**Background**

Warehouses that store goods in plastic totes want one machine to fetch totes from deep racks, carry them along an aisle and hold them out to a picker. Fixed arms reach too little of the aisle. The product is a six-axis industrial robot arm that travels on a floor track and has its own tote gripper. We expect to build 300 a year.

**Goals**

- Carry 150 kg at the tool flange, gripper included, at a reach of 3.20 m from the first axis to the wrist centre.
- Handle Euro containers of 600 × 400 × 270 mm, up to 25 kg.
- Take a tote whose far wall lies 1.1 m behind the rack face, through openings 650 mm wide.
- Hold a level tote with its underside 3.6 m above the floor and the wrist centre 1.5 m out from the middle of the track.
- Travel 3.8 m along the aisle in 3.5 s.
- Know the position of every axis after a weekend without power.
- Let a bystander free a trapped person with the drives off, one arm joint at a time and without tools.

**Constraints**

- Track and end stops stay within 7.1 × 1.5 m of floor.
- The installation weighs at most 4.2 t.
- The tool flange follows ISO 9409-1-160, so that users can fit other tools.
- The drive cabinet stands apart and supplies 400 V motor power and 24 V.
- Cardboard dust settles on everything in the aisle.
- Nobody enters the aisle just to lubricate the track between quarterly services.
- Arm, track and gripper should cost at most €80,000 to build, without the cabinet.

---

**What the tote asks of the arm**

The gripper weighs about 91 kg by estimate. With a 25 kg tote that makes 116 kg, inside the rated 150. Two cases govern: 150 kg at full stretch, which loads axis 2, and a tote held far ahead of the wrist, which loads axes 4 and 5.

**Getting high enough and deep enough**

1. *Arm lengths.* The shoulder lies 320 mm ahead of axis 1, the lower arm is 1,280 long, and the forearm is 1,592.5 with a 200 rise at the elbow. Axis 2 stops 85° from upright, so the reach is 320 + 1,280 × sin 85° + √(1,592.5² + 200²) = 3,200 mm.

2. *A pedestal under the arm.* It lifts the foot to 860 mm. Standing straight on the carriage, the foot would be 591 lower, and the arm would need about 320 mm more length to hold the high tote 1.5 m out. That adds 150 × 9.81 × 0.32 = 470 Nm to axis 2, which has only about 100 to spare.

3. *Long prongs, with the housing left outside.* The gripper's housing is about 820 mm wide and can't enter a 650 opening. Two prongs therefore run on to 2,040 mm from the wrist centre. The tote hangs by its rim on 14 mm ledges, between stops and catches. The prongs are 50 mm thick aluminium, channelled from below and tapered toward the tip to save weight. Electric cylinders with self-locking screws move them, so a power cut drops nothing.

**Carrying the weight at the shoulder**

4. *A spring balancer.* A counterweight 0.6 m behind the shoulder would need 7,100 / (9.81 × 0.6) = 1.2 t and break the mass limit. Three nested coil springs do the same work in a barrel 344 mm across. Together they give 85 N/mm. With the arm forward they are pressed by 412 mm: 412 × 85 = 35 kN, on a lever of 0.204 m, or 7.1 kNm. The middle spring is wound the other way, so that coils can't lock into each other.

5. *Bought servo motors and cycloidal reducers.* On axes 1, 2, 3 and 6 the reducers' own main bearings carry the links; axes 4 and 5 turn in taper roller and ball bearings. Each axis is rated at or just below motor × ratio × efficiency, or at the reducer's limit if that is lower.

| Axis | Working | Rated | Asked |
|---|---|---|---|
| 1 | 28 × 207 × 0.85 | 4.9 kNm | acceleration only |
| 2 | 28 × 280 × 0.85 | 6.6 kNm | about 6.5 at full stretch with 150 kg (estimate) |
| 3 | reducer's limit | 5.0 kNm | (91 × 2.3 + 25 × 3.3) × 9.81 = 2.9 with gripper and tote, plus about 2 for the forearm (estimate) |
| 4 | 12 × 143.5 × 0.82 | 1.4 kNm | about 1.04 with the wrist bent |
| 5 | 12 × 116.85 × 0.82 | 1.135 kNm | about 1.04 |
| 6 | 5.5 × 126 × 0.85 | 0.57 kNm | 25 × 9.81 × 0.3 = 0.07 to tip the tote, plus the gripper |

On axis 5 the tote takes 25 × 9.81 × 1.7 = 417 Nm. The 718 left over hold the gripper as long as its centre of mass lies within 718 / (91 × 9.81) = 0.80 m of the wrist centre. I estimate 0.7, only 8% inside the rating, so the gripper must be weighed and balanced before release.

**Gears beside the cables**

6. *Motors 4 and 5 stand off their axes.* A motor in line with axis 4 would block the way through the forearm, and the harness would have to follow ±300° outside. Instead a 41:1 reducer and three spur gears drive a hollow shaft, and the harness runs through it.

7. *Adjustable meshes.* Grinding hardened flanks on every gear works against the cost aim. The flanks stay as hobbed and hardened, cut 0.08 mm thin. An eccentric idler pin with 0.4 throw sets one mesh, and shifting the reducer by up to 0.4 sets the other. Fitting takes longer in return. Each idler bearing sees up to 2 × 1,400 / (0.14 × cos 20°) = 21 kN at rated torque, against a rating of 67.

**A track that stays straight and light**

8. *An open ladder of hollow sections.* A solid bed of 60 mm plate, 1.1 m wide, would weigh 3.1 t. Two 120 × 120 × 10 beams, a smaller one for the rack and twelve sleepers weigh about 0.8 t together. The track is three welded modules of 1,995 mm, so the rail seats can be milled after welding without a 6 m machine. The rails run across the joints in one piece.

9. *Rack drive.* The pinion's pitch radius is 40 mm: 28 × 10 × 0.95 / 0.04 = 6.6 kN. About 2.2 t moves, so it gains 3 m/s² and runs at 1.6 m/s.

10. *End stops.* A runaway carriage brings ½ × 2,200 × 1.6² = 2.8 kJ, and the drive pushes in 15 kN × 0.1 m = 1.5 more. Two absorbers of 4.5 kJ stand at each end.

11. *Dust and oil.* Sheet covers shield the rails from above and from outside; the rack lies open. A battery-driven pump on the pedestal feeds the rack and, through a metering valve, the four guide blocks.

**Cables, hose and the people nearby**

12. The arm's harness rises through the 140 mm bore of axis 1, where its wires lie loose and share the twist. It then passes the lower arm and the forearm shaft. The gripper's leads run in an outside hose. A short hose loop can't follow ±360° of axis 6, so they cross it in a slip ring, and the loop at the wrist follows axis 5 only. Between elbow box and forearm, 1,280 mm of hose winds round as axis 4 turns; that is to be tested over ±300°.

13. Six sunk buttons on the frame each release one brake. A battery-backed board counts the turns of all seven resolvers.

**Making it, 300 a year**

- *Ductile iron, sand-cast, then milled or turned:* base, frame, lower arm, balancer housing, arm housing, forearm shaft, tilt housing. Patterns pay at this volume, and one casting brings hubs, stops and cable rooms together. Cores need windows to come out, and milled faces stand proud.
- *Aluminium A356, sand-cast:* extender, wrist fork and its two covers, where weight hangs far out, and the rear cover of axis 4.
- *Mild steel, sawn or cut, then welded:* track and pedestal. Seats are milled after welding; pedestal plates are ground flat.
- *16MnCr5, turned, hobbed and case-hardened:* gears, with ground bores and journals.
- *Spring steel, hot-coiled and preset:* balancer springs.
- *Sheet, laser-cut and bent:* covers and boxes.
- *Bought:* motors, reducers, bearings, rails, rack, absorbers, energy chain, slip ring, cylinders.

**Assembly and service**

1. Anchor and level the modules, splice them, then fit rails, rack, carriage, pedestal and drive.
2. Join frame, axis 1 reducer and base on the bench, and lower them onto the pedestal's guide pins.
3. Add motors 1 and 2, the axis 2 reducer and the lower arm.
4. Build the balancer under a press, then pin it in.
5. Build the upper arm, set its bearings and meshes, and hang it on the lower arm.
6. Add the extender, then the wrist with its tool disc.
7. Lay the harness, fit boards and covers, and fill the oil.
8. Fit slip ring, gripper and hose, then calibrate.

The oil rooms of the six arm axes have fill and drain plugs that can be reached from outside.

**Check against the brief**

- *150 kg at 3.20 m:* reach met, 3,200 mm. Payload not shown yet: holding it at full stretch asks about 6.5 kNm of axis 2, and 28 × 280 × 0.85 = 6.66, rated 6.6. A ratio of 267 would be rated 6.3, about 3% too little; 280 costs about 5% of the speed and leaves 85°/s. The rating is only 0.1 above an estimate, so the arm's weights and the springs' tolerance must be worked through before release, and the holding torque measured on the first arm; if it is higher, axis 2 needs a stronger motor. Gripper and tote weigh less but hang further out: 91 × 3.58 + 25 × 4.58 = 440 kg·m against 150 × 3.08 = 462. That saves only 0.2 kNm, so the tote job at full stretch asks about 6.3 of axis 2's 6.6, sits right at the rating of axis 3 and is to be tested; above it, that axis needs a larger reducer.
- *Tote size and 25 kg:* size met, with 402 mm between the prongs. To be tested: at 3.5 g sideways a prong bends about 8 mm, and the rim lies only 13 on its ledge. Wider ledges would strike the totes' ribs, so the controller holds the tote to 1 g sideways, all axes together. That bends a prong 8 / 3.5 = 2.3 mm and, with 1 mm of play beside the rim, leaves 13 − 1 − 2.3 = 9.7 on the other prong's ledge. A stop on brakes and shorted windings can be harsher, and is the case to test.
- *Rack depth and opening:* met, 1,249 mm past the housing against 1,100; the opened prongs need 577 of the 650.
- *3.6 m up, 1.5 m out:* met, 1.94 m out.
- *Travel:* length met, 4,360 mm against 3,800. Time to be tested; I work out 3.8 / 1.6 + 1.6 / 3 = 2.9 s.
- *Floor:* met, 6,409 × 1,312 mm against 7,100 × 1,500.
- *Mass:* met by estimate, 3,710 kg against 4,200.
- *Tool flange:* met, eleven M12 threads and a 12 mm pin hole on a 160 mm circle.
- *Supply:* met, 400 V for the motors and 24 V for brakes, boards and gripper.
- *Freeing a person:* not shown. The buttons need no tools, but lifting the arm takes a prop and a wedge, which aren't in the model yet. The buyer is to be asked whether they count as tools; if so, the lift must be built in. In a full blackout the buttons would be dead, so a buffer battery of 7 Ah in the cabinet keeps their 24 V alive, but not the line that opens all brakes. With one joint and the track released it lasts about 7 / (2 × 0.8) = 4 hours. The track's brake has a seventh button, on the cabinet's door. It latches, so that the same helper can then push the carriage, and keeps the drives off meanwhile; how hard he must push is to be tested. A released joint moves under its own load, so the arm may need propping first. A prop with a hand screw is to come with the robot and stand by the track, to hold the arm or lift it off a person. The screw lifts only while the joint's brake is open, and one helper can't reach both. So a rubber-edged wedge is to hang beside the prop: once the prop bears the arm, he jams it across the buttons' well, where it keeps one button down. A switch in the wedge's holder, also still to be drawn, will keep the drives off until it hangs there again. Axis 1 bears no weight and doesn't sink; with its button wedged he pushes the arm round by its end, against the shorted motor, and how hard is to be tested too. In the cabinet, contacts that close without power short the windings of the six arm motors, so that a released joint sinks slowly; how slowly is to be tested at full stretch.
- *Position after a weekend:* battery life to be tested.
- *Dust and quarterly lubrication:* not shown. A quarter's oil use must be worked out against the pump's 60 cm³; if that is too little, the pump needs a larger cartridge. The open rack must be run in dust; if it clogs, it needs a cover.
- *€80,000:* not costed; every piece is to be priced before release. The unground flanks, short track modules and bought drives serve it.

Trade-offs, and what stays open:

- The springs swing between about 360 and 820 MPa, close to what preset hot-coiled steel bears. Their fatigue life must be worked out before release; if it is short, they need thicker wire and a wider barrel.
- A rolled gripper meets the wrist from about 110° of tilt, and an unrolled one from about −128°, so the controller bars those poses.
- The long prongs need a wide clear space to swing. Each installation is to get fencing with an interlocked gate, which keeps people out of it, 3.20 + 2.04 = 5.24 m round axis 1 wherever it stands on the track. Only the picker may stand nearer, behind a light curtain that holds the arm still while a hand reaches in; safety-rated axis limits keep the prongs from passing it. None of this is drawn yet, and the curtain's distance has to follow from the arm's stopping time.
- Heavy places in the castings may hold voids, so the first ones are X-rayed.

design.py (build123d, millimetres) builds the pieces and their assembly, and ends with product, the parts list, where each made piece names the folder of its shop programs. Its other words: bodies: what moves as one, the first standing still; joins: how the copies of a body hold; joints: a tree, each at 0 in the pose drawn; loops: pins that close a linkage; couples: gears, screws, belts and cables; springs: their two ends; order: each copy with the way it comes from, and how far; show: about six seconds of the product at work; stands: false if it is held, hung or bolted down; mounted: what a wall, door or bench holds; yearly: how many are made in a year; spec: the ratings, loads, sizes and flows of such a product; drives: what moves each axis; tools: tool points with their payload; harnesses: wires and cables with their ends, holds and runs, cut to length. Part 1 of 6:

FILE: design.py
"""Six-axis industrial robot, 150 kg at 3.20 m, on a pedestal and floor track, with a tote fork."""

import math
from bisect import bisect
from collections import defaultdict
from functools import cache
from itertools import accumulate
from typing import NamedTuple

from build123d import *


# ---------------------------------------------------------------- sizes

# Axes
FOOT_Z = 860
SHOULDER_X, SHOULDER_Z = 320, 780
LOWER_ARM, ELBOW_RISE, FOREARM, WRIST = 1280, 200, 1592.5, 200
POSE = {1: 54, 2: -23.5, 3: 66.5, 4: 0, 5: -43, 6: 0}
RANGE = {1: (-170, 170), 2: (-65, 85), 3: (-180, 70), 4: (-300, 300), 5: (-130, 130), 6: (-360, 360)}
RATIO = {1: 207, 2: 280, 3: 228, 6: 126, "primary": 41, "track": 10}
TRAVEL = (-1600, 2760)
PLAY = 0.06  # comes off every spigot
TIGHT = 0.04  # goes onto every pressed shaft, and comes off every bearing's bore
SHRINK = 0.08  # goes onto a shaft whose hub is put on hot
CHAMFER = 1  # leads into every bore and onto every spigot

# Track: three welded modules, each milled after welding, on levelling screws
TRACK_MODULE, TRACK_MODULES, TRACK_MIDDLE = 1995, 3, 650
TRACK_LENGTH = TRACK_MODULE * TRACK_MODULES
SLEEPER_SIZE, SLEEPER_PITCH, SLEEPERS = (1060, 150, 20), 500, 4  # to a module
BEAM_X, BEAM_SECTION = 485, (120, 120, 10, 20)  # wide, high, wall, corner
RACK_BEAM_X, RACK_BEAM_SECTION = 210, (80, 120, 6, 10)
BED_Z = 40
BEAM_TOP, BEAM_SIDE = BED_Z + BEAM_SECTION[1], BEAM_X + BEAM_SECTION[0] / 2
TRACK_RAIL, RACK_BACK = (45, 38), 4
SEAT_BAR, SEAT_T = 25, 20  # thick as bought and as milled
SEATS = {"Rail seat": (80, TRACK_RAIL[0] / 2, 40), "Rack seat": (60, -6, RACK_BACK)}  # wide, and the sides of the shoulder that stays
SEAT_TOP = BEAM_TOP + SEAT_T
SPLICE_SIZE, SPLICE_Z = (280, 50, 15), 85
FOOT_BOLT_X, FOOT_T, FLOOR_PLATE, LEVELLER = 606, 12, (100, 210, 20), (30, 1.5, 54)  # the levelling screw's thread, pitch and length
ANCHOR_Y, TRACK_END_T = 78, 40  # two M16 floor anchors hold each floor plate
RACK_PITCH_X, PINION_R, DRIVE_Y = 257, 40, 590
COVER_BAYS, COVER_BAY = {"Near cover": 7, "Rail cover": 6, "Far cover": 5}, TRACK_MODULE / 6  # one screw to a bay
COVER_TOP, COVER_EDGE, COVER_T, COVER_SCREW_Z = 320, 442, 2.5, 134
CARRIAGE_Z, CARRIAGE_T, CARRIAGE_HALF, CARRIAGE_Y = SEAT_TOP + 60, 29.2, 532, (-680, 740)
CARRIAGE_TOP = CARRIAGE_Z + CARRIAGE_T
CHAIN_X, CHAIN_W, CHAIN_H, CHAIN_R, CHAIN_BEND_Y, CHAIN_END_Y = -168, 134, 60, 200, -1510, -520
CHAIN_Z = BED_Z + 3 + CHAIN_H / 2

# Pedestal
PEDESTAL_TUBE, PEDESTAL_WALL, RIB_WAIST = 610, 12.5, 385
PEDESTAL_FOOT, PEDESTAL_TOP = (876, 29.2), (944, 39.2)  # across, thick after grinding
PEDESTAL_Z = CARRIAGE_TOP + PEDESTAL_FOOT[1]
PEDESTAL_HEIGHT = FOOT_Z - PEDESTAL_TOP[1] - PEDESTAL_Z

# Base
BASE_R, BASE_WALL, BASE_TOP, BASE_RING = 337, 15, 215, 170
BRIM_R, BRIM_Z, RIB_COUNT = 354, 182, 28  # the shoulder slopes from the turning disc over the gearbox's case down to this brim
FOOT_CORNER, FOOT_INNER, FOOT_HEIGHT, FOOT_CIRCLE = (377, 360), 190, 60, 800
BASE_REAR, PANEL_X, PANEL_HALF, HOOD_X, HOOD_Z = -415, -590, 272, -627, 197

# Frame
DISC_R, DISC_Z = 260, (285, 338)
MOTOR_1_R, MOTOR_1_ANGLE, MOTOR_1_Z = 200, 132, 375
SEAT_2_Y, MOTOR_2_Y = -70, 90
RECESS_X, RECESS_Z, RECESS_Y = (75, 305), (385, 640), 250
EAR_Y = ((2, 52), (-446, -396))
EAR_T = EAR_Y[0][1] - EAR_Y[0][0]

# Balancer
TRUNNION_X, TRUNNION_Z, BALANCER_Y = -349, 640, -197
EYE_X, EYE_Z = -207, -38  # on the lower arm
BARREL_R, BARREL_WALL, BARREL_REAR, BARREL_FRONT, BARREL_BOSS = 172, 8, -134, 362, 190
ROD_D, ROD_LENGTH, ROD_THREAD, EYE_NECK = 60, 498, 24, 90
ROD_PLAY, CHROME = 0.1, 0.02  # in its dry bush; thick
ROD_GROUND = round(ROD_D - TIGHT - ROD_PLAY - 2 * CHROME, 2)  # the bush closes by what it is pressed in with
PIN_D, TRUNNION_BUSH, BUSH_FLANGE, SIDE_PLAY = 50, (35, 45, 25), (60, 5), 0.25  # bore, outside and sunk length; across and thick
TRUNNION_REACH = EAR_Y[0][1] - BALANCER_Y - BARREL_BOSS - BUSH_FLANGE[1] - SIDE_PLAY  # from the ear's milled face to the pin's shoulder
EYE_BEARING, EYE_FACES = (40, 90, 38), (-268, -150)  # sealed spherical roller bearing BS2-2308-2RS; milled faces of the lower arm's ears
EYE_REACH = BALANCER_Y - EYE_BEARING[2] / 2 - EYE_FACES[0]
EYE_SPACER, EYE_SPACER_FLOOR = 39.5, 14
SPRING_STEP = 8
SPRINGS = {"Outer spring": (304, 25, 4.7, 0), "Middle spring": (244, 21, 6, SPRING_STEP), "Inner spring": (192, 17, 8, 2 * SPRING_STEP)}  # outside, wire, coils, height of its seats; the middle one is wound the other way
SPRING_FREE, SPRING_PLAY = 640, 2  # of the outer spring; across the step that centres each

# Lower arm: its hubs' outer faces and radii, and the radius of the face under the screw heads
HUB_Y, HUB_R, HUB_LAND = {2: -418, 3: -366}, {2: 171, 3: 174}, {2: 134, 3: 114}

# Upper arm
SEAT_3_Y, MOTOR_3_Y = -145, -45
HOUSING_REAR, HOUSING_FRONT, HOUSING_PAD_Z = -150, 243, 352
SHAFT_END, EXTENDER, FLANGE_R, FLANGE_T = 636, 410, 118, 22
WRIST_REAR = SHAFT_END + EXTENDER - FOREARM
CHEEK_IN, CHEEK_OUT, TILT_SIDE, TILT_FRONT, TILT_REAR = 103, 140, 100, 115, -122
FRONT_BEARING, REAR_BEARING, TILT_BEARING = (160, 240, 51), (130, 200, 45), (100, 150, 24)  # 32032, 32026 and 6020
FRONT_BEARING_X, REAR_SEAL, REAR_SEAL_Z, TILT_SEAL, SPIGOT_D = 175, (110, 130, 12), 83, (100, 120, 7), 150
CAGE_ROOM = (131, 5)  # bore and depth between each bearing 6020 and its seal
TRUNNION_SUNK = 5  # into the tilt housing
TRUNNION_LENGTH = CHEEK_OUT - TILT_SIDE + TRUNNION_SUNK

# Spur gears of axes 4 and 5
# Each mesh is then closed to 0.04 at its tightest tooth: first the wheel's, by turning the eccentric idler pin, then the pinion's, by shifting the primary reducer. Both are drawn at mid-travel.
MODULE, FACE, GEAR_GAP, BACKLASH, IDLER_THROW = 4, 38, 5, 0.08, 0.4
WHEEL_BORE, TILT_PRELOAD = 115, 0.2  # the fork's cheeks spring in by that much together, and so preload the tilt bearings
PINION_TEETH, IDLER_TEETH, WHEEL_TEETH = 20, {4: 24, 5: 44}, {4: 70, 5: 57}
MOTOR_SPAN = {4: 252, 5: 330}
IDLER_JOURNAL, IDLER_BORE, NEEDLE_WIDTH = 48, 62, 40  # needle bearing RNA6908
IDLER_HUB, IDLER_ENDS, IDLER_SUNK, IDLER_BOSS = 76, 32, 16, (42.6, 55)  # the boss in the cover carries the pin's outer end
IDLER_SLOT = (8, 4)  # wide and deep, for the key that turns the pin
GEAR_TOP, WHEEL_HUB = GEAR_GAP + FACE, 80
WHEEL_5_TOP, HOLLOW_TOP = TRUNNION_LENGTH + GEAR_TOP, TRUNNION_LENGTH + 6
LOCK_NUT = (125, 160, 21)  # KM25: thread, across, thick
NUT_ROOM = (LOCK_NUT[1] + 6, LOCK_NUT[2] + 2)  # in wheel 4, which stands clear of the nut

# Covers: circles (x, y, radius) that their outline wraps, and their height
REAR_COVER = (((0, 0, 178), (MOTOR_SPAN[4] + 60, -60, 46), (MOTOR_SPAN[4] + 60, 60, 46)), 142)
REAR_SLOPES = ((-74, 198), (110, -13))  # where its back breaks on each side of the funnel, and the way it runs on
GEAR_COVER = (((0, 0, 146), (198, 0, 126), (372, 0, 94), (198, 0, 126)), 64)
CABLE_COVER = (((0, 0, 104), (425, 0, 92)), 62)
GASKET, GASKET_SQUEEZED, CORD, GROOVE_DEPTH = 1.5, 1.25, 3.5, 2.7

# Elbow box and gripper
BOX_X, BOX_HALF, BOX_Z = (-190, 210), 150, (418, 680)
LID_PLAY = 0.5  # on each side of the box, before coating
GRIP_X, GRIP_HALF, GRIP_TOP, GRIP_DECK = (300, 748), 408, 178, (-105, -90)
GRIP_RAILS_X, PRONG_Y, PRONG_TOP, PRONG_TIP, PRONG_TRAVEL = (390, 690), 226, -160, 2040, (-50, 100)
PRONG_T, LEDGE, STOP_SIZE, CATCH_SIZE = 50, 14, (40, 50, 70), (30, 40, 35)
PRONG_DEPTH, PRONG_BACK, PRONG_WALL, PRONG_CHANNEL = 104, 40, 8, (-115, 1400)  # a channel from below lightens it
GUARD_SECTION, CORNER_SIZE = (15, 30), (34, 64, 2)
GRIP_MIDDLE = sum(GRIP_RAILS_X) / 2
TOTE_SIZE, TOTE_X, TOTE_RIM, TOTE_PLAY = (600, 400, 270), 1700, 25, 2

# Metric screws: pitch, clearance hole, head, key
METRIC = {3: (0.5, 3.4, 5.5, 2.5), 4: (0.7, 4.5, 7, 3), 5: (0.8, 5.5, 8.5, 4), 6: (1, 6.6, 10, 5), 8: (1.25, 9, 13, 6), 10: (1.5, 11, 16, 8),
          12: (1.75, 13.5, 18, 10), 16: (2, 17.5, 24, 14), 20: (2.5, 22, 30, 17), 24: (3, 28, 36, 19)}
CLINCH = {5: (6.4, 8.7, 2), 6: (8.7, 11, 4)}  # self-clinching nuts: shank, body, height


class Motor(NamedTuple):
    side: float
    length: float
    pilot: float
    circle: float
    screw: int
    shaft: float
    stub: float


class Reducer(NamedTuple):
    body: float
    flange: float
    carrier: float
    back: float
    thick: float
    out: float
    spigot: float


# Bought drives
MOTORS = {"Main motor": Motor(175, 305, 114.3, 200, 12, 32, 55), "Arm motor": Motor(155, 305, 114.3, 200, 12, 32, 55),  # of axes 2 and 3: a square body on the main motor's flange
          "Wrist motor": Motor(130, 195, 70, 98, 8, 19, 30), "Flange motor": Motor(100, 172, 80, 115, 6, 16, 30)}
REDUCERS = {1: Reducer(520, 648, 460, 85, 40, 75, 0), 2: Reducer(360, 440, 300, 60, 35, 80, 120), 3: Reducer(296, 356, 250, 60, 35, 80, 100), 6: Reducer(150, 196, 124, 40, 24, 55, 40)}
BASE_PILOT = REDUCERS[1].body + 0.2  # a bore of this size scatters by more than PLAY
PRIMARY_BORE, PRIMARY_SHIFT, PRIMARY_LENGTH, PRIMARY_SHAFT = 120, 0.4, 70, 32  # it can be shifted so far each way in its bore
PRIMARY_FLANGE, PRIMARY_FLAT, PRIMARY_SUNK, PRIMARY_PAD = 158, 62, 22, 50  # the flat faces the idler; the casting is PRIMARY_PAD thick round both
PRIMARY_RING, PRIMARY_CORD, PRIMARY_GROOVE, PRIMARY_RING_SEAT = 112, 5, 6.2, Pos(0, 0, -35)

# ---------------------------------------------------------------- the links' frames: x forward, y left, z up

BASE = Pos(0, 0, FOOT_Z) * Rot(0, 0, 90)
FRAME = BASE * Rot(0, 0, POSE[1])
ARM = FRAME * Pos(SHOULDER_X, 0, SHOULDER_Z) * Rot(0, POSE[2], 0)
HOUSING = ARM * Pos(0, 0, LOWER_ARM) * Rot(0, POSE[3], 0)
FORK = HOUSING * Pos(FOREARM, 0, ELBOW_RISE)
TOOL = FORK * Rot(0, POSE[5], 0)
TRACK = Pos(0, TRACK_MIDDLE, 0)
FLIP = Rot(180, 0, 0)
ON_GASKET = Pos(0, 0, GASKET_SQUEEZED)
WAYS = {"+x": (1, 0, 0), "-x": (-1, 0, 0), "+y": (0, 1, 0), "-y": (0, -1, 0), "+z": (0, 0, 1), "-z": (0, 0, -1)}


def facing(way, x=0, y=0, z=0):
    """A place whose z points that way; its x is the link's x, or the link's y if it faces along x."""
    return Location(Plane((x, y, z), x_dir=(0, 1, 0) if "x" in way else (1, 0, 0), z_dir=WAYS[way]))


def point(place, x=0, y=0, z=0):
    return (place * Pos(x, y, z)).position


def heading(place, x=0, y=0, z=1):
    return (point(place, x, y, z) - place.position).normalized()


def polar(radius, angle):
    return radius * math.cos(math.radians(angle)), radius * math.sin(math.radians(angle))


def bearing_to(a, b):
    return math.degrees(math.atan2(b[1] - a[1], b[0] - a[0]))


def idler_centre(axis):
    near, far = (MODULE * (IDLER_TEETH[axis] + teeth) / 2 for teeth in (WHEEL_TEETH[axis], PINION_TEETH))
    x = (near**2 - far**2 + MOTOR_SPAN[axis] ** 2) / (2 * MOTOR_SPAN[axis])
    return x, math.sqrt(near**2 - x**2)


def idler_pin_seat(axis):
    """The throw lies along its y, square to the line from the wheel: turning the pin moves the idler along that line."""
    centre = idler_centre(axis)
    return Pos(*centre) * Rot(0, 0, bearing_to((0, 0), centre)) * Pos(0, -IDLER_THROW)


EYE = point(FRAME.inverse() * ARM, EYE_X, BALANCER_Y, EYE_Z)
EYE_SPAN = math.hypot(EYE.X - TRUNNION_X, EYE.Z - TRUNNION_Z)
BALANCER = FRAME * Pos(TRUNNION_X, BALANCER_Y, TRUNNION_Z) * Rot(0, -bearing_to((TRUNNION_X, TRUNNION_Z), (EYE.X, EYE.Z)), 0) * facing("+x")
PISTON_Z = EYE_SPAN - EYE_NECK - ROD_LENGTH
SPRING_SEAT = BARREL_FRONT - 20
SPRING_FITTED = SPRING_SEAT - PISTON_Z

# Seats, each in the frame of the casting that carries it
MOTOR_1_SEAT = Rot(0, 0, MOTOR_1_ANGLE) * Pos(MOTOR_1_R, 0, MOTOR_1_Z) * Rot(0, 0, -90)
MOTOR_2_SEAT = facing("+y", SHOULDER_X, MOTOR_2_Y, SHOULDER_Z) * Rot(0, 0, 180)
MOTOR_3_SEAT = facing("+y", y=MOTOR_3_Y)
REDUCER_SEAT = {1: Pos(0, 0, BASE_TOP), 2: facing("-y", SHOULDER_X, SEAT_2_Y, SHOULDER_Z), 3: facing("-y", y=SEAT_3_Y), 6: facing("+x", TILT_FRONT)}
OUTPUT_SEAT = {1: Pos(0, 0, BASE_TOP) * Rot(0, 0, MOTOR_1_ANGLE), 2: facing("-y", y=SEAT_2_Y), 3: facing("-y", 0, SEAT_3_Y, LOWER_ARM), 6: REDUCER_SEAT[6]}
GEAR_SEAT = {4: facing("-x", HOUSING_REAR, 0, ELBOW_RISE) * Rot(0, 0, 3), 5: facing("-y", y=-CHEEK_OUT) * Rot(0, 0, 180)}
PRIMARY_SEAT = {k: Pos(MOTOR_SPAN[k], 0, 0) * Rot(0, 0, bearing_to(idler_centre(k), (MOTOR_SPAN[k], 0))) for k in (4, 5)}
CABLE_SEAT = facing("+y", y=CHEEK_OUT) * Rot(0, 0, 180)
RECESS_SEAT = facing("+y", sum(RECESS_X) / 2, RECESS_Y, sum(RECESS_Z) / 2) * Rot(0, 0, 180)
AXIS_2, AXIS_4 = facing("+y", SHOULDER_X, 0, SHOULDER_Z), facing("+x", z=ELBOW_RISE)
# Damper blocks on the lower arm: angle from the arm's line, radius, half width, y of the dampers
DAMPER = {2: (18, 275, 55, -108), 3: (180, 230, 45, -202)}
DAMPER_HEIGHT = 25
# The flange of reducer 6 meets a damper in the wrist's throat, a degree past each end of axis 5
TILT_DAMPERS = [Rot(0, limit + side, 0) * facing(way, TILT_FRONT + 20, 0, -side * (REDUCERS[6].flange / 2 + DAMPER_HEIGHT)) for limit, side, way in zip(RANGE[5], (-1, 1), ("-z", "+z"))]

# ---------------------------------------------------------------- holes and screwed joints


def ring(circle, count, start=0):
    return [Pos(*polar(circle / 2, start + 360 * k / count)) for k in range(count)]


def grid(xs, ys):
    return [Pos(x, y) for x in xs for y in ys]


def spaced(count, pitch):
    return [(k - (count - 1) / 2) * pitch for k in range(count)]


def on(place, places):
    return [place * p for p in places]


class Holes(NamedTuple):
    """Holes that go down the -z of their places. Kinds: drilled, reamed, bored (all through), blind, dowel (blind and reamed), tapped (blind), threaded (through), sunk (flat floor)."""

    places: list
    d: float
    depth: float
    kind: str = "drilled"
    fine: float = 0

    @property
    def pitch(self):
        return self.fine or METRIC[self.d][0]

    def at(self, place):
        return self._replace(places=on(place, self.places))


class Bolts(NamedTuple):
    """Screws through grip into the thread that starts at their places."""

    places: list
    d: int
    grip: float
    length: int
    head: str = "Screw"

    def at(self, place):
        return self._replace(places=on(place, self.places))

    def raised(self, height):
        return [p * Pos(0, 0, height) for p in self.places]

    def clear(self, top=0):
        return Holes(self.raised(top or self.grip), METRIC[self.d][1], top or self.grip)

    def sunk(self, top):
        return Holes(self.raised(top), METRIC[self.d][2] + 2, top - self.grip, "sunk")

    def relieved(self):
        """Sunk mouths, for the heads of the screws that hold the casting while this face is milled."""
        return Holes(self.places, self.d + 10, 6, "blind")

    def clinched(self, wall):
        return Holes(self.places, CLINCH[self.d][0], wall)

    def tapped(self):
        return Holes(self.places, self.d, math.ceil(self.length - self.grip + 2 * METRIC[self.d][0]), "tapped")

    def threaded(self, wall):
        return Holes(self.places, self.d, wall, "threaded")


def rim_places(circles, inset, angles):
    return [Pos(x, y) * Pos(*polar(r - inset, a)) for (x, y, r), turns in zip(circles, angles) for a in turns]


# Track and pedestal
MODULE_YS, JOINT_YS = spaced(TRACK_MODULES, TRACK_MODULE), spaced(TRACK_MODULES - 1, TRACK_MODULE)
SLEEPER_YS = [middle + y for middle in MODULE_YS for y in spaced(SLEEPERS, SLEEPER_PITCH)]
TRACK_FOOT_BOLTS = Bolts([Pos(0, 0, FLOOR_PLATE[2])], 16, LEVELLER[2], 70)
RAIL_BOLTS = Bolts(grid([0], spaced(57, 105)), 12, 21, 40)
RACK_BOLTS = Bolts(grid([18], spaced(43, 133)), 8, 30, 45)
SPLICE_BOLTS = Bolts(grid([-110, -40, 40, 110], [0]), 12, SPLICE_SIZE[2], 30)
STRAP_BOLTS = Bolts(on(Pos(497, 0, COVER_TOP - COVER_T), grid([0], [-18, 18])), 6, COVER_T, 10, "Button screw")
DECK_BOLTS = Bolts(grid([-453, 190], [-650, 650]), 6, 3, 12, "Button screw")
DECK = Pos(0, 2270, SEAT_TOP)
TRAY = Pos(CHAIN_X, -1800, BED_Z)
TRAY_BOLTS = Bolts(grid([-82, 82], [y - TRAY.position.Y for y in SLEEPER_YS[:5:4]]), 6, 3, 12, "Button screw")
BUFFER_SEAT = Pos(0, 215, TRACK_END_T)
BUFFER_BOLTS = Bolts(grid([-35, 35], [-35, 35]), 10, 16, 45)
BLOCK_PLACES = grid([-BEAM_X, BEAM_X], [-400, 440])
BLOCK_BOLTS = Bolts(on(Pos(0, 0, 60), grid([-30, 30], [-40, 40])), 10, CARRIAGE_T, 45)
PEDESTAL_BOLTS = Bolts(ring(800, 16, 11.25), 20, PEDESTAL_FOOT[1], 55)
DRIVE_SEAT = Pos(RACK_PITCH_X + PINION_R, DRIVE_Y, CARRIAGE_TOP) * Rot(0, 0, 180)
DRIVE_BOLTS = Bolts(ring(250, 4, 0), 12, 16, 40)
CHAIN_BRACKET_BOLTS = Bolts(on(Pos(CHAIN_X, -655, CARRIAGE_TOP), grid([-88, 88], [0])), 8, 4, 20)
CHAIN_BOLTS = [Bolts(on(Pos(CHAIN_X, y, z - CHAIN_H / 2), grid([-48, 48], [0])), 6, 4, length, "Button screw") for y, z, length in ((CHAIN_END_Y - 45, CHAIN_Z + 2 * CHAIN_R, 12), (30, CHAIN_Z, 12))]
# Central lubrication: a pump and a metering valve side by side on a bracket between two ribs. The pump feeds the rack and the valve, the valve the four guide blocks.
SERVICE = Pos(0, 0, PEDESTAL_Z) * Rot(0, 0, 225) * facing("+x", PEDESTAL_TUBE / 2, 0, 262)
SERVICE_SIZE, SERVICE_FOOT, SERVICE_T = (224, 130, 62), 44, 4  # wide, high, standing off
SERVICE_BOLTS = Bolts(grid([0], spaced(2, SERVICE_SIZE[1] + SERVICE_FOOT + 6)), 8, SERVICE_T, 16, "Button screw")
PUMP_SEAT, VALVE_SEAT = Pos(-74, 8, SERVICE_SIZE[2]), Pos(62, 0, SERVICE_SIZE[2])
PUMP_SIZE, VALVE_SIZE = (72, 54, 60), (64, 48, 56)
PUMP_BOLTS = Bolts(grid([0], [-40, 40]), 6, 6, 12, "Button screw")
PUMP_PORTS = {"feed": facing("+y", 26, PUMP_SIZE[1] / 2, 40), "rack": facing("-y", 0, -PUMP_SIZE[1] / 2, 40)}
VALVE_INLET, VALVE_PORTS = facing("+y", -22, VALVE_SIZE[1] / 2, 40), [facing("-y", x, -VALVE_SIZE[1] / 2, z) for z in (44, 20) for x in (-16, 16)]
NOZZLE_PORT = facing("-x", -20, 0, 17)
NOZZLE_SEAT = Pos(RACK_PITCH_X - 2, -520, CARRIAGE_T)  # it drips onto the rack's teeth
LINE_GLAND = Pos(-250, -400, CARRIAGE_T)  # the blocks' tubes go under the carriage here
LINE_SEATS = {name: (piece, facing("-z", x, y) * Rot(0, 0, -turn)) for name, piece, x, y, turn in (
    ("left 1", "Line clamp", -330, -120, 90), ("left 2", "Line clamp", -330, 300, 90), ("cross 1", "Twin clamp", 0, -440, 0), ("cross 2", "Twin clamp", 160, -440, 0),
    ("cross 3", "Twin clamp", 295, -440, 0), ("right 1", "Line clamp", 350, -120, 90), ("right 2", "Line clamp", 350, 300, 90))}  # under the carriage

FOOT_BOLTS = Bolts([p for a in (37.5, 52.5) for p in ring(FOOT_CIRCLE, 4, a)], 24, FOOT_HEIGHT + 4, 100, "Bolt")
GUIDE_PINS = ring(FOOT_CIRCLE, 2, 45)
LIFTING_EYES = on(Pos(0, 0, FOOT_HEIGHT), ring(910, 4, 45))
BASE_JACKS = on(Pos(0, 0, FOOT_HEIGHT - 6), grid([-354, 354], [-285, 285]))  # they hold the base on the mill, and lift it off its guide pins
BOTTOM_BOLTS = Bolts(on(facing("-z", z=8), grid([0], [-326, 326]) + grid([326, -400], [0])), 6, 2, 10, "Button screw")
HOOD_BOLTS = Bolts(on(Pos(BASE_REAR + 10, 0, HOOD_Z), grid([0], [-220, 0, 220])), 6, 3, 12, "Button screw")
PANEL_BOLTS = [Bolts([facing(way, BASE_REAR + 10, side * PANEL_HALF, z) for z in (110, 170)], 6, 2.5, 12, "Button screw") for way, side in (("+y", 1), ("-y", -1))]
EARTH_BOLTS = Bolts([Location()], 6, 0, 10, "Button screw")  # holds a ring lug on bare metal
EARTH_BAR_BOLTS = Bolts(grid([0], [-42, 42]), 6, 12, 25)  # the bar lies on bare metal
BASE_EARTH, TRACK_EARTH = facing("-x", BASE_REAR, 200, 80), TRACK * Pos(CHAIN_X + 82, SLEEPER_YS[-1], BED_Z)
PANEL = facing("-x", PANEL_X, 0, 100) * Rot(0, 0, 180)
PLATE_BOLTS = Bolts(grid([-78, 78], [-68, 68]), 5, 4, 10, "Button screw")
BLANK_PLATE, SOCKET_PLATE, POWER_SOCKET = Pos(-163, 0), Pos(35, 0), Pos(190, 10)
POWER_EXIT = facing("-y", 0, -70, 56)
PANEL_SOCKETS = {"bus": ("Signal", Pos(-48, 40, 4)), "track": ("Signal", Pos(-48, -42, 4)), "tool": ("Tool", Pos(50, -42, 4))}
BLANKS = {"Socket plate": Pos(44, 46, 4), "Recess cover": Pos(31, 100, 3)}  # spare openings, each with its blanking plug
POWER_BOLTS = Bolts(grid([-30, 30], [-42, 42]), 5, 4, 10, "Button screw")

# Reducers: the case's ring and the carrier's ring, in the reducer's own frame
CASE_BOLTS = {1: Bolts(on(FLIP, ring(566, 16, 11.25)), 16, BASE_TOP - BASE_RING, 70), 2: Bolts(ring(404, 20, 9), 12, 35, 55),
              3: Bolts(ring(328, 18, 0), 12, 35, 55), 6: Bolts(ring(174, 12, 15), 8, 24, 40)}
CARRIER_BOLTS = {1: Bolts(on(facing("-z", z=75), ring(350, 16)[1:]), 16, 76, 100), 2: Bolts(on(Pos(0, 0, 80), ring(240, 15)), 16, 34, 60),
                 3: Bolts(on(Pos(0, 0, 80), ring(196, 12, 15)), 16, 34, 60), 6: Bolts(on(Pos(0, 0, 55), ring(74, 8, 22.5)), 10, 11, 25)}
MOTOR_BOLTS = {name: Bolts(ring(m.circle, 4, 45), m.screw, *{12: (16, 40), 6: (10, 20), 8: (60, 70)}[m.screw]) for name, m in MOTORS.items()}
PRIMARY_BOLTS = Bolts([Pos(*polar(69, a), -PRIMARY_SUNK) for a in spaced(10, 28)], 10, 11, 35)  # each holds 6 kN by friction; peak torque asks 4.8 of the worst
IDLER_BOLTS = Bolts([Pos(0, 0, -IDLER_SUNK)], 10, 60, 80)  # clamps the pin's shoulder to the casting once the play is set

# Frame and balancer
RECESS_BOLTS = Bolts(grid([-103, 103], [-100, 0, 100]), 6, 3, 12, "Button screw")
TRUNNION_SEATS = [facing("+y", TRUNNION_X, EAR_Y[0][1], TRUNNION_Z), facing("-y", TRUNNION_X, EAR_Y[1][0], TRUNNION_Z)]
TRUNNION_BOLTS = Bolts(ring(74, 3, 90), 6, 5, 16, "Button screw")
ARM_BOSSES = [facing("+y", x, y, z) for x, y, z in ((108, -196, 642), (112, -182, 480), (-45, -196, 638), (-42, -182, 476))]  # for the user's equipment
BARREL_SEATS, BARREL_EYE = [facing("+x", BARREL_BOSS), facing("-x", -BARREL_BOSS)], facing("+y", 0, BARREL_R + 12, 110)
JACKS = [OUTPUT_SEAT[k] * Pos(0, 0, 114) * p for k in (2, 3) for p in ring(REDUCERS[k].spigot + 42, 3, 30)]  # they hold the arm on the mill, and press it off its reducers
EYE_PIN_SEAT, EYE_SPACER_SEAT = facing("-y", EYE_X, EYE_FACES[0], EYE_Z), facing("+y", EYE_X, EYE_FACES[1], EYE_Z)
EYE_CLAMP_BOLTS = Bolts([Pos(0, 0, -116)], 10, 121, 130)  # draws the spacer against the bearing, and that against the pin's shoulder
EYE_PIN_BOLTS = Bolts([Pos(*polar(35, a)) for a in (105, 180, 255)], 6, 5, 16, "Button screw")
END_BOLTS = Bolts([p for a in (-14, 0, 14) for p in ring(364, 4, a)], 12, 12, 30)
CAP_BOLTS = Bolts(on(Pos(0, 0, 12), ring(172, 4, 45)), 6, 5, 16, "Button screw")
GUIDE_BOLTS = Bolts(ring(156, 8, 22.5), 8, 16, 35)
PISTON_BOLTS = Bolts(on(FLIP, ring(36, 4, 45)), 12, 16, 40)
STOP_PIN, STOP_SLEEVE = facing("-z", 340, 0, 300), (44, 60, 40)
STOP_BOLTS = Bolts([Pos(0, 0, -42)], 10, 84, 110)
DRAINS = [Pos(x, -290, 430) for x in (-175, -20)]
ENTRY_SEAT, ENTRY_BORE = facing("-x", 72, 35, 525), 19  # of the plate that closes the cables' way into the recess
ENTRY_BOLTS = Bolts(grid([-36, 36], [-62, 62]), 6, 10, 20)
BUTTON_YS, BUTTON_SLOT = spaced(6, 20), [(0, -48, 20), (0, 48, 20)]
WELL_SEAT, WELL_SIZE, WELL_FLOOR = Pos(32, -18), (50, 176, 15), 2  # the brake buttons lie sunk in it, so that nothing presses them by chance
BUTTON_THREAD, BUTTON_TABS, TAB_HOLE = (12, 0.75), (-2.5, 2.5), 2.6
STANDOFF = 18
BOARD_SEATS = {"Brake board": WELL_SEAT * Pos(0, 0, -WELL_SIZE[2] - STANDOFF) * FLIP, "Measurement board": Pos(-42, 0, -STANDOFF) * FLIP}
BOARD_SIZE = {"Brake board": (46, 176), "Measurement board": (92, 176)}
BOARD_HOLES = {"Brake board": grid([-18, 18], [-82, 82]), "Measurement board": grid([-41, 41], [-82, 0, 82])}
BOARD_BOLTS = {name: Bolts([p * facing("-z", z=-STANDOFF) for p in BOARD_HOLES[name]], 3, grip, length, "Button screw").at(BOARD_SEATS[name])
               for name, grip, length in (("Brake board", 3 + WELL_SIZE[2], 25), ("Measurement board", 3, 8))}
BATTERY_SEAT = Pos(74, 0, 0) * FLIP

# Upper arm
REAR_COVER_BOLTS = Bolts(rim_places(REAR_COVER[0], 14, ((70, 106, 160, 205, 254, 290), (-80, 0), (0, 80))), 8, 42, 60)
GEAR_COVER_BOLTS = Bolts(rim_places(GEAR_COVER[0], 9, ((90, 150, 210, 270), (-90, 90), (-70, 0, 70))), 8, 16, 35)
FORK_HOLDS = on(GEAR_SEAT[5], GEAR_COVER_BOLTS.places[:4])  # these go through, and hold the fork on the mill
COVER_PINS = {4: grid([163], [-122, 122]), 5: grid([125], [-121, 121])}
CABLE_COVER_BOLTS = Bolts(rim_places(CABLE_COVER[0], 8, ((100, 180, 260), (-50, 50))) + grid([200], [-90, 90]), 6, 18, 30)
FLANGE_CIRCLE, FLANGE_WASHER = 210, (13, 24, 2.5)
FLANGE_BOLTS = Bolts(on(FLIP, ring(FLANGE_CIRCLE, 12, 15)), 12, FLANGE_T, 45)
WRIST_BOLTS = FLANGE_BOLTS._replace(grip=FLANGE_T + FLANGE_WASHER[2], length=50)  # on hardened washers, since the flange is aluminium
WINDOWS = [facing("+x", 88, 0, 400), facing("-x", -88, 0, 400)]
WINDOW_BOLTS = Bolts(grid([0], [-76, 76]), 5, 4, 10, "Button screw")
TILT_SEATS = [facing("-y", y=TRUNNION_SUNK - TILT_SIDE), facing("+y", y=TILT_SIDE - TRUNNION_SUNK)]
WHEEL_BOLTS, HOLLOW_BOLTS = Bolts(ring(76, 8, 22.5), 10, WHEEL_5_TOP - 11, 110), Bolts(ring(76, 8, 22.5), 10, HOLLOW_TOP - 11, 60)
WHEEL_PINS = ring(34, 2)
TILT_COVER_BOLTS = Bolts(ring(112, 4, 45), 8, 3, 16, "Button screw")
WRIST_PAD = Pos(-455, 0, 134)  # for the user's equipment

# The hose's holders: one on a bracket that two of the forearm's flange screws hold, one on the wrist's left cover
HOSE_BRACKET = Pos(0, 0, SHAFT_END - FLANGE_T) * Rot(0, 180, 0)
HOSE_BRACKET_T, HOSE_BRACKET_HALF, HOSE_BRACKET_TOP, HOSE_BRACKET_REACH = 5, 46, 150, 88
HOSE_BRACKET_BOLTS = FLANGE_BOLTS._replace(places=FLANGE_BOLTS.places[8:10], grip=FLANGE_T + HOSE_BRACKET_T, length=50)
HOLDER_BORE, HOLDER_D, HOLDER_LENGTH, HOLDER_HEIGHT = 43, 76, 44, 54
HOLDER_BOLTS = Bolts(grid([-30, 30], [0]), 6, 10, 20)
FOREARM_HOLDER = facing("+y", 0, HOSE_BRACKET_TOP, -46) * Rot(0, 0, 115)
WRIST_HOLDER = Pos(100, 0, CABLE_COVER[1]) * Rot(0, 0, 240)

# Tool flange to ISO 9409-1-160-11-M12
TOOL_HOLES, TOOL_PIN = ring(160, 12, 90)[1:], ring(160, 1, 90)
TOOL_BOLTS = Bolts(TOOL_HOLES[::2], 12, 10, 30)
ADAPTER_BOLTS = Bolts(on(FLIP, ring(220, 12, 15)), 10, 15, 35)

# The gripper's leads cross axis 6 in a slip ring round the adapter's neck, so that the hose follows axis 5 only; heights count from the tool flange
ADAPTER_D, ADAPTER_FOOT, ADAPTER_BORE, NECK_D, NECK_TOP, GRIP_FLANGE = 190, 23, 60, 120, 89, (246, 85, 100)
NECK_BOLTS, NECK_DOWEL = Bolts(on(Pos(0, 0, NECK_TOP), ring(90, 8, 22.5)), 12, GRIP_FLANGE[2] - NECK_TOP, 40), Pos(0, 45, NECK_TOP)
ROTOR_R, STATOR_Z = 82, (25, 73)
ROTOR_BOLTS, ROTOR_LEAD = Bolts(on(Pos(0, 0, GRIP_FLANGE[1]), ring(144, 3, 60)), 6, 15, 25), Pos(72, 0, GRIP_FLANGE[1])
# A strap under two screws of reducer 6 keeps the stator from turning
STAY_ANGLE, STAY_R, STAY_T, STAY_HALF = 210, 103, 4, 12
STAY_SEAT = Rot(0, 0, STAY_ANGLE) * Pos(0, 0, REDUCERS[6].thick)
STAY_FOOT_BOLTS = CASE_BOLTS[6]._replace(places=CASE_BOLTS[6].places[6:8], grip=REDUCERS[6].thick + STAY_T, length=45)
STAY_BOLTS = Bolts([Rot(0, 0, STAY_ANGLE) * facing("+x", STAY_R, 0, 40)], 6, STAY_T, 16, "Button screw")
# The hose ends just behind the gripper's back, on a tube from the stator
HOSE_ARM, HOSE_ARM_THREAD, HOSE_ARM_SUNK = (25, 3, 270), (1.5, 22), 13  # across, wall and length; pitch and length
HOSE_ARM_SEAT = Rot(0, 0, 11) * facing("+x", ROTOR_R + 3, 0, sum(STATOR_Z) / 2)
ELBOW_SOCKET = Rot(0, 0, -40) * facing("-y", 0, -32, 22)  # it points back and down, so that the loop rolls over as the wrist tilts

# Elbow box and gripper
BRACKET_BOLTS = Bolts(on(Pos(0, 0, HOUSING_PAD_Z), grid([-70, 90], [-35, 35])), 12, 5, 25)
BOX_BOLTS = Bolts(on(Pos(0, 0, BOX_Z[0]), grid([-90, 110], [-118, 118])), 8, 2, 20, "Button screw")
LID_BOLTS = [Bolts([facing(way, x, side * BOX_HALF, BOX_Z[1] - 28) for x in (-140, 160)], 5, 2 + LID_PLAY, 8, "Button screw") for way, side in (("+y", 1), ("-y", -1))]
CONTROLLER_SEAT = Pos(-30, 0, BOX_Z[0] + 2)
CONTROLLER_BOLTS = Bolts(grid([-100, 100], [-45, 45]), 5, 4, 10, "Button screw")
BACK_BOLTS = Bolts([facing("-x", GRIP_X[0] + 20, y, sum(GRIP_DECK) / 2) for y in (-330, -250, -170, 170, 250, 330)], 8, 20, 40)
CHEEK_Y = GRIP_HALF - 7.5
CHEEK_BACK_BOLTS = Bolts([facing("-x", GRIP_X[0] + 20, 0, z) for z in (-50, 45, 140)], 8, 20, 40)
CHEEK_DECK_BOLTS = Bolts([facing("-z", x, 0, GRIP_DECK[1]) for x in (430, 570, 720)], 8, 15 + GUARD_SECTION[1], 60)
SIDE_BOLTS = Bolts([facing("+y", x, 0, -10) for x in (380, 520, 600, 715)], 5, 2, 10, "Button screw")
TOP_BOLTS = Bolts(on(Pos(GRIP_X[0] + 10, 0, GRIP_TOP), grid([0], [-300, 0, 300])), 5, 2, 10, "Button screw")
CORNER_SEAT, CORNER_BOLTS = facing("+y", GRIP_X[0] + 21, GRIP_HALF, -36), Bolts(grid([-11], [-24, 24]), 5, 2 + CORNER_SIZE[2], 10, "Button screw")
GRIP_RAIL_BOLTS = Bolts(grid([0], [-360, -300, -120, 0, 120, 300, 360]), 6, 13, 25)
GRIP_BLOCK_BOLTS = Bolts(on(Pos(0, 0, 40), grid([-17.5, 17.5], [-25, 25])), 6, 8, 20)
SADDLES = [Pos(GRIP_MIDDLE, 0, PRONG_TOP) * Rot(0, 0, turn) * Pos(0, PRONG_Y) for turn in (0, 180)]
PRONG_BOLTS = Bolts(on(FLIP, grid([-105, -70, 70, 105], [0])), 10, PRONG_BACK, 55)
LUG_SEAT, ROD_HEIGHT = Pos(-40, 35, 15), 85
LUG_BOLTS = Bolts(on(FLIP, grid([-11, 11], [0])), 8, 15, 30)
ROD_BOLTS = Bolts([facing("+y", 0, -10, ROD_HEIGHT)], 10, 20, 35)
CYLINDER_BOLTS = Bolts(on(facing("-z", z=55), grid([-18, 18], [130, 330])), 6, 15, 25)
# On each prong's inner side: x and depth of the middle, and the screws. The tote hangs on the ledges, shut in between stops and catches.
PRONG_FITTINGS = {name: (x, z, Bolts(places, 6, PRONG_T, 60, "Button screw")) for name, x, z, places in (
    ("Ledge", TOTE_X, -TOTE_RIM - LEDGE / 2, grid([-270, 0, 270], [0])),
    ("Tote stop", TOTE_X - (TOTE_SIZE[0] + STOP_SIZE[0]) / 2 - TOTE_PLAY, -33, grid([-10, 10], [0])),
    ("Tote catch", TOTE_X + (TOTE_SIZE[0] + CATCH_SIZE[0]) / 2 + TOTE_PLAY, -23, grid([0], [-10, 10])))}
SENSOR_SEAT, SENSOR_HEAD = Pos(715, 0, GRIP_DECK[1]), Pos(0, 0, 32) * Rot(0, 13, 0)  # it looks down at the tote's near wall
SENSOR_BOLTS = Bolts(grid([0], [-20, 20]), 5, 4, 10, "Button screw")

# Cable clamps (bore, height), and their tapped seats, turned so that x runs along the cable
CLAMPS = {"Trunk clamp": (20, 45), "Riser clamp": (20, 72), "Arm clamp": (18, 45), "Branch clamp": (14, 45), "Wrist clamp": (11, 30), "Neck clamp": (11, 103), "Tilt clamp": (7, 42), "Trunnion clamp": (7, 12),
          "Deck clamp": (15, 90), "Floor clamp": (35, 33), "Pedestal clamp": (35, 88), "Rib clamp": (19, 30), "Line clamp": (6.5, 17), "Twin clamp": (11, 12)}
NOSE = Pos(205, 0, ELBOW_RISE)
CLAMP_SEATS = {
    "base": Pos(-370, 0, 24),
    "riser": facing("-x", 72, 0, 395) * Rot(0, 0, -90),
    "recess": facing("-x", RECESS_X[0] - 4, 175, 590) * Rot(0, 0, -50),
    "shoulder": Pos(8, -385, 446) * Rot(0, 0, -55),
    "arm low": facing("-y", 110, -215, 380) * Rot(0, 0, 90),
    "arm high": facing("-y", 0, -255, 1000) * Rot(0, 0, 90),
    "elbow": NOSE * Rot(25, 0, 0) * Pos(0, 0, 146) * Rot(0, 0, 90),
    "nose": NOSE * Rot(-75, 0, 0) * Pos(0, 0, 146) * Rot(0, 0, 90),
    "belly": Pos(-130, 165, 42) * Rot(0, 150, 0),
    "neck": facing("+y", -480, -CHEEK_IN, 0),
    "cheek": CABLE_SEAT * Pos(100, 52) * Rot(0, 0, 180),
    "trunnion": Pos(42, 0, HOLLOW_TOP) * Rot(0, 0, 130),
    "gripper": Pos(375, ROTOR_LEAD.position.X, GRIP_DECK[1]),
    "sleeper": Pos(CHAIN_X, 0, BED_Z) * Rot(0, 0, -90),
    "oil line": Pos(30, -520, CARRIAGE_T),
    **{name: seat for name, (_, seat) in LINE_SEATS.items()},
    "pedestal": facing("-y", 0, -PEDESTAL_TUBE / 2, 215) * Rot(0, 0, 22),
    "rib": facing("+x", RIB_WAIST, PEDESTAL_HEIGHT / 2, 7.5) * Rot(0, 0, 90),
}
# Each gearbox has a plug to fill it and one to drain it; the large ones of the frame have a level plug too.
# In the castings they are taper plugs, which seal in the thread
OIL_PLUGS = {
    "Frame": [Pos(SHOULDER_X, 0, SHOULDER_Z + 231), Rot(0, 0, -50) * Pos(215, 0, DISC_Z[1]), facing("+y", SHOULDER_X + 120, 86, SHOULDER_Z + 58),
              facing("+y", SHOULDER_X + 75, 130, SHOULDER_Z - 176), Rot(0, 0, 76) * facing("+x", DISC_R + 2, 0, 304)],
    "Arm housing": [facing("+y", 104, MOTOR_3_Y - 5, 35), facing("-z", 0, -78, -184)],
    "Rear cover": [Pos(70, y, REAR_COVER[1]) for y in (82, -82)],
    "Gear cover": [Pos(100, y, GEAR_COVER[1]) for y in (75, -75)],
    "Reducer 6 case": [Rot(0, 0, turn) * facing("+x", REDUCERS[6].flange / 2 - 1, 0, 12) for turn in (60, 240)],
    "Reducer 1 case": [facing("+x", REDUCERS[1].body / 2 - 1, 0, -72)],  # a nipple leads it out through the base
}
NIPPLE_LENGTH = 100
NIPPLE_EXIT = REDUCER_SEAT[1] * OIL_PLUGS["Reducer 1 case"][0] * Pos(0, 0, NIPPLE_LENGTH - 7)
PEDESTAL_BOSS = facing("-y", 0, -PEDESTAL_TUBE / 2, 295)


def on_circle(bolts, angle):
    """A place on the circle of these screws, between two of them."""
    x, y, z = bolts.places[0].position
    return Pos(*polar(math.hypot(x, y), angle), z)


# One dowel clocks each main joint; its place lies in the joint's face
DOWEL = (8, 20)
DIAMOND_PINS = {"Dowel": DOWEL, "Diamond cover pin": (10, 24), "Tool pin": (12, 24), "Diamond wheel pin": (16, 32), "Diamond guide pin": (20, 70)}
CASE_DOWEL = {axis: on_circle(CASE_BOLTS[axis], angle) for axis, angle in ((1, 0), (2, 0), (3, 10), (6, 0))}
CARRIER_DOWEL = {axis: on_circle(CARRIER_BOLTS[axis], angle) for axis, angle in ((1, 33.75), (2, 12), (3, 0))} | {6: Pos(52, 0, REDUCERS[6].out)}
FLANGE_DOWEL = Pos(FLANGE_CIRCLE / 2, 0)
# Zero marks: with its axis at 0, each stands at the notch of its reducer's case or at its neighbour's mark. The track is set by the carriage's edge over a mark in the deck.
ZERO_NOTCH = {1: 180, 2: 0, 3: 0, 6: 90}
ZERO_MARKS = {
    "Frame": [facing("-x", -DISC_R, 0, 295)],
    "Lower arm": [OUTPUT_SEAT[axis] * facing("+x", radius, 0, 100) for axis, radius in HUB_R.items()],
    "Arm housing": [AXIS_4 * Pos(0, 128, HOUSING_FRONT)],
    "Forearm shaft": [facing("+y", 0, 99, 258)],
    "Wrist fork": [facing("+x", CABLE_COVER[0][0][2], 113, 0)],
    "Tilt housing": [facing("+y", 100, 98, 0)],
    "Tool disc": [facing("+y", 0, 100, 14)],
}


def stud(seat):
    return Holes([CLAMP_SEATS[seat]], 8, 13, "tapped")


def plugged(piece, *walls):
    """The ports of a piece's oil plugs; in a thick wall a drilled way goes on from the thread."""
    rows = []
    for place, wall in zip(OIL_PLUGS[piece], walls):
        rows += [Holes([place], 16, wall, "threaded", 1.5)] if wall < 50 else [Holes([place], 16, 14, "tapped", 1.5), Holes([place], 12, wall, "blind")]
    return rows


def dowelled(*places):
    return Holes(list(places), DOWEL[0], DOWEL[1] / 2 + 1, "dowel")


def marked(piece):
    return Holes(ZERO_MARKS[piece], 4, 2, "blind")

def in_module(bolts, wall, place):
    """The threads of these screws in the middle module of the track."""
    return bolts._replace(places=[p for p in on(place, bolts.places) if abs(p.position.Y) < TRACK_MODULE / 2 and abs(p.position.X) < 100]).threaded(wall)


def cover_bolts(bays):
    return Bolts([facing("+x", BEAM_SIDE, y, COVER_SCREW_Z) for y in spaced(bays, COVER_BAY)], 6, COVER_T, 12, "Button screw")


def pinned(axis, face):
    return Holes(on(face, COVER_PINS[axis]), 10, 13, "dowel")


def gear_train_threads(axis):
    return [PRIMARY_BOLTS.threaded(PRIMARY_PAD - PRIMARY_SUNK).at(GEAR_SEAT[axis] * PRIMARY_SEAT[axis]), IDLER_BOLTS.tapped().at(GEAR_SEAT[axis] * idler_pin_seat(axis))]


def damper_seats(axis):
    angle, radius, half, y = DAMPER[axis]
    return [Pos(0, 0, LOWER_ARM * (axis == 3)) * Rot(0, angle, 0) * facing(way, side * half, y, radius) for way, side in (("+x", 1), ("-x", -1))]


HOLES = {
    "Sleeper": [Holes(on(Pos(CHAIN_X, 0, BED_Z), grid([-82, 82], [0])), 6, SLEEPER_SIZE[2], "threaded"), Holes([CLAMP_SEATS["sleeper"]], 8, SLEEPER_SIZE[2], "threaded")],
    "Track beam": [Holes(in_module(RAIL_BOLTS, 0, Pos(0, 0, BEAM_TOP)).places, 13.5, BEAM_SECTION[2]), cover_bolts(6).threaded(BEAM_SECTION[2]).at(Pos(-BEAM_X, 0)),
                   *(in_module(SPLICE_BOLTS, BEAM_SECTION[2], facing("+x", BEAM_SECTION[0] / 2, y, SPLICE_Z)) for y in JOINT_YS)],
    "Rack beam": [Holes(in_module(RACK_BOLTS, 0, Pos(0, 0, BEAM_TOP)).places, 9, RACK_BEAM_SECTION[2])],
    "Rail seat": [in_module(RAIL_BOLTS, SEAT_T, Location()), in_module(DECK_BOLTS, SEAT_T, Rot(0, 0, 180) * Pos(BEAM_X, -MODULE_YS[-1], -SEAT_TOP) * DECK)],
    "Rack seat": [in_module(RACK_BOLTS, SEAT_T, Location()), in_module(DECK_BOLTS, SEAT_T, Pos(-RACK_BEAM_X, -MODULE_YS[-1], -SEAT_TOP) * DECK)],
    "Splice plate": [SPLICE_BOLTS.clear()],
    "Track foot": [Holes([Pos(FOOT_BOLT_X - BEAM_SIDE, 0, FOOT_T)], LEVELLER[0], FOOT_T, "threaded", LEVELLER[1])],
    "Floor plate": [TRACK_FOOT_BOLTS.threaded(FLOOR_PLATE[2]), Holes(on(Pos(0, 0, FLOOR_PLATE[2]), grid([0], [-ANCHOR_Y, ANCHOR_Y])), METRIC[16][1], FLOOR_PLATE[2])],
    "Track end": [BUFFER_BOLTS.threaded(TRACK_END_T).at(BUFFER_SEAT)],
    "Cover strap": [STRAP_BOLTS.threaded(5)],
    "Chain tray": [CHAIN_BOLTS[1].clinched(3).at((TRACK * TRAY).inverse())],
    "Chain bracket": [CHAIN_BOLTS[0].clinched(4)],
    "Carriage plate": [BLOCK_BOLTS.clear().at(p * Pos(0, 0, -60)) for p in BLOCK_PLACES] + [PEDESTAL_BOLTS.threaded(CARRIAGE_T).at(Pos(0, 0, CARRIAGE_T)),
                       DRIVE_BOLTS.threaded(CARRIAGE_T).at(Pos(0, 0, -CARRIAGE_Z) * DRIVE_SEAT), CHAIN_BRACKET_BOLTS.threaded(CARRIAGE_T).at(Pos(0, 0, -CARRIAGE_Z)),
                       Holes([NOZZLE_SEAT], 10, CARRIAGE_T, "threaded", 1), stud("oil line"), Holes([LINE_GLAND], 30, CARRIAGE_T, "threaded", 1.5), Holes([seat for _, seat in LINE_SEATS.values()], 8, 13, "tapped")],
    "Pedestal foot": [PEDESTAL_BOLTS.clear()],
    "Pedestal rib": [stud("rib")],
    "Service bracket": [PUMP_BOLTS.threaded(SERVICE_T).at(seat) for seat in (PUMP_SEAT, VALVE_SEAT)],
    "Pedestal tube": [Holes([CLAMP_SEATS["pedestal"]], 8, 13, "threaded"), Holes([Rot(0, 0, 256) * facing("+x", PEDESTAL_TUBE / 2, 0, 145), PEDESTAL_BOSS], 63, 16),
                      SERVICE_BOLTS.threaded(13).at(Pos(0, 0, -PEDESTAL_Z) * SERVICE)],
    "Pedestal boss": [Holes([Pos(0, 0, 20)], 20, 32, "threaded")],
    "Pedestal top": [h.at(Pos(0, 0, PEDESTAL_TOP[1])) for h in (FOOT_BOLTS.threaded(PEDESTAL_TOP[1]), Holes(GUIDE_PINS, 20, PEDESTAL_TOP[1], "reamed"))],
    "Base": [FOOT_BOLTS.clear(FOOT_HEIGHT), Holes(on(Pos(0, 0, FOOT_HEIGHT), GUIDE_PINS), 20.1, FOOT_HEIGHT, "reamed"), Holes(BASE_JACKS, 12, FOOT_HEIGHT - 6, "threaded"),
             Holes([p * facing("-z", z=6 - FOOT_HEIGHT) for p in BASE_JACKS], 20, 5, "blind"), Holes(LIFTING_EYES, 20, 35, "tapped"),
             CASE_BOLTS[1].clear().at(REDUCER_SEAT[1]), BOTTOM_BOLTS.tapped(), HOOD_BOLTS.tapped(), *(b.tapped() for b in PANEL_BOLTS), Holes([CLAMP_SEATS["base"]], 8, 16, "threaded"),
             EARTH_BAR_BOLTS.threaded(20).at(BASE_EARTH), Holes([NIPPLE_EXIT], 24, 35), dowelled(REDUCER_SEAT[1] * CASE_DOWEL[1])],
    "Connector panel": [PLATE_BOLTS.clinched(2.5).at(PANEL * p) for p in (BLANK_PLATE, SOCKET_PLATE)] + [POWER_BOLTS.clinched(2.5).at(PANEL * POWER_SOCKET)],
    "Socket plate": [Holes([place for _, place in PANEL_SOCKETS.values()] + [BLANKS["Socket plate"]], 20, 4, "threaded", 1.5)],
    "Frame": [CARRIER_BOLTS[1].tapped().at(OUTPUT_SEAT[1]), CASE_BOLTS[2].tapped().at(REDUCER_SEAT[2]), MOTOR_BOLTS["Main motor"].threaded(24).at(MOTOR_2_SEAT),
              Holes(on(MOTOR_1_SEAT, MOTOR_BOLTS["Main motor"].places[:2]), 12, 35, "threaded"), Holes(on(MOTOR_1_SEAT, MOTOR_BOLTS["Main motor"].places[2:]), 12, 28, "tapped"), MOTOR_BOLTS["Main motor"].relieved().at(MOTOR_2_SEAT),
              RECESS_BOLTS.tapped().at(RECESS_SEAT), Holes(TRUNNION_SEATS, PIN_D, EAR_T, "bored"), *(TRUNNION_BOLTS.tapped().at(s) for s in TRUNNION_SEATS),
              Holes([STOP_PIN], 40, 42, "dowel"), STOP_BOLTS.threaded(30).at(STOP_PIN), Holes(DRAINS, 8, 82), stud("riser"), stud("recess"), stud("shoulder"), *plugged("Frame", 48, 48, 20, 70, 114),
              ENTRY_BOLTS.tapped().at(ENTRY_SEAT), Holes([facing("+y", x, 242, z) for x, z in ((61, 558), (61, 530), (61, 410), (-15, 402))], 10, 18, "threaded"),
              dowelled(OUTPUT_SEAT[1] * CARRIER_DOWEL[1] * FLIP, REDUCER_SEAT[2] * CASE_DOWEL[2]), marked("Frame")],
    "Stop pin": [STOP_BOLTS.clear()],
    "Recess cover": [Holes([Pos(0, 0, 3) * BATTERY_SEAT * Pos(0, y) * FLIP for y in (-42, 42)], 5.5, 3), Holes([BLANKS["Recess cover"]], 20, 3, "threaded", 1.5)],
    "Button well": [Holes(on(Pos(0, 0, -WELL_SIZE[2]) * FLIP, grid([0], BUTTON_YS)), 12.2, WELL_FLOOR), Holes(BOARD_HOLES["Brake board"], METRIC[3][1], WELL_SIZE[2])],
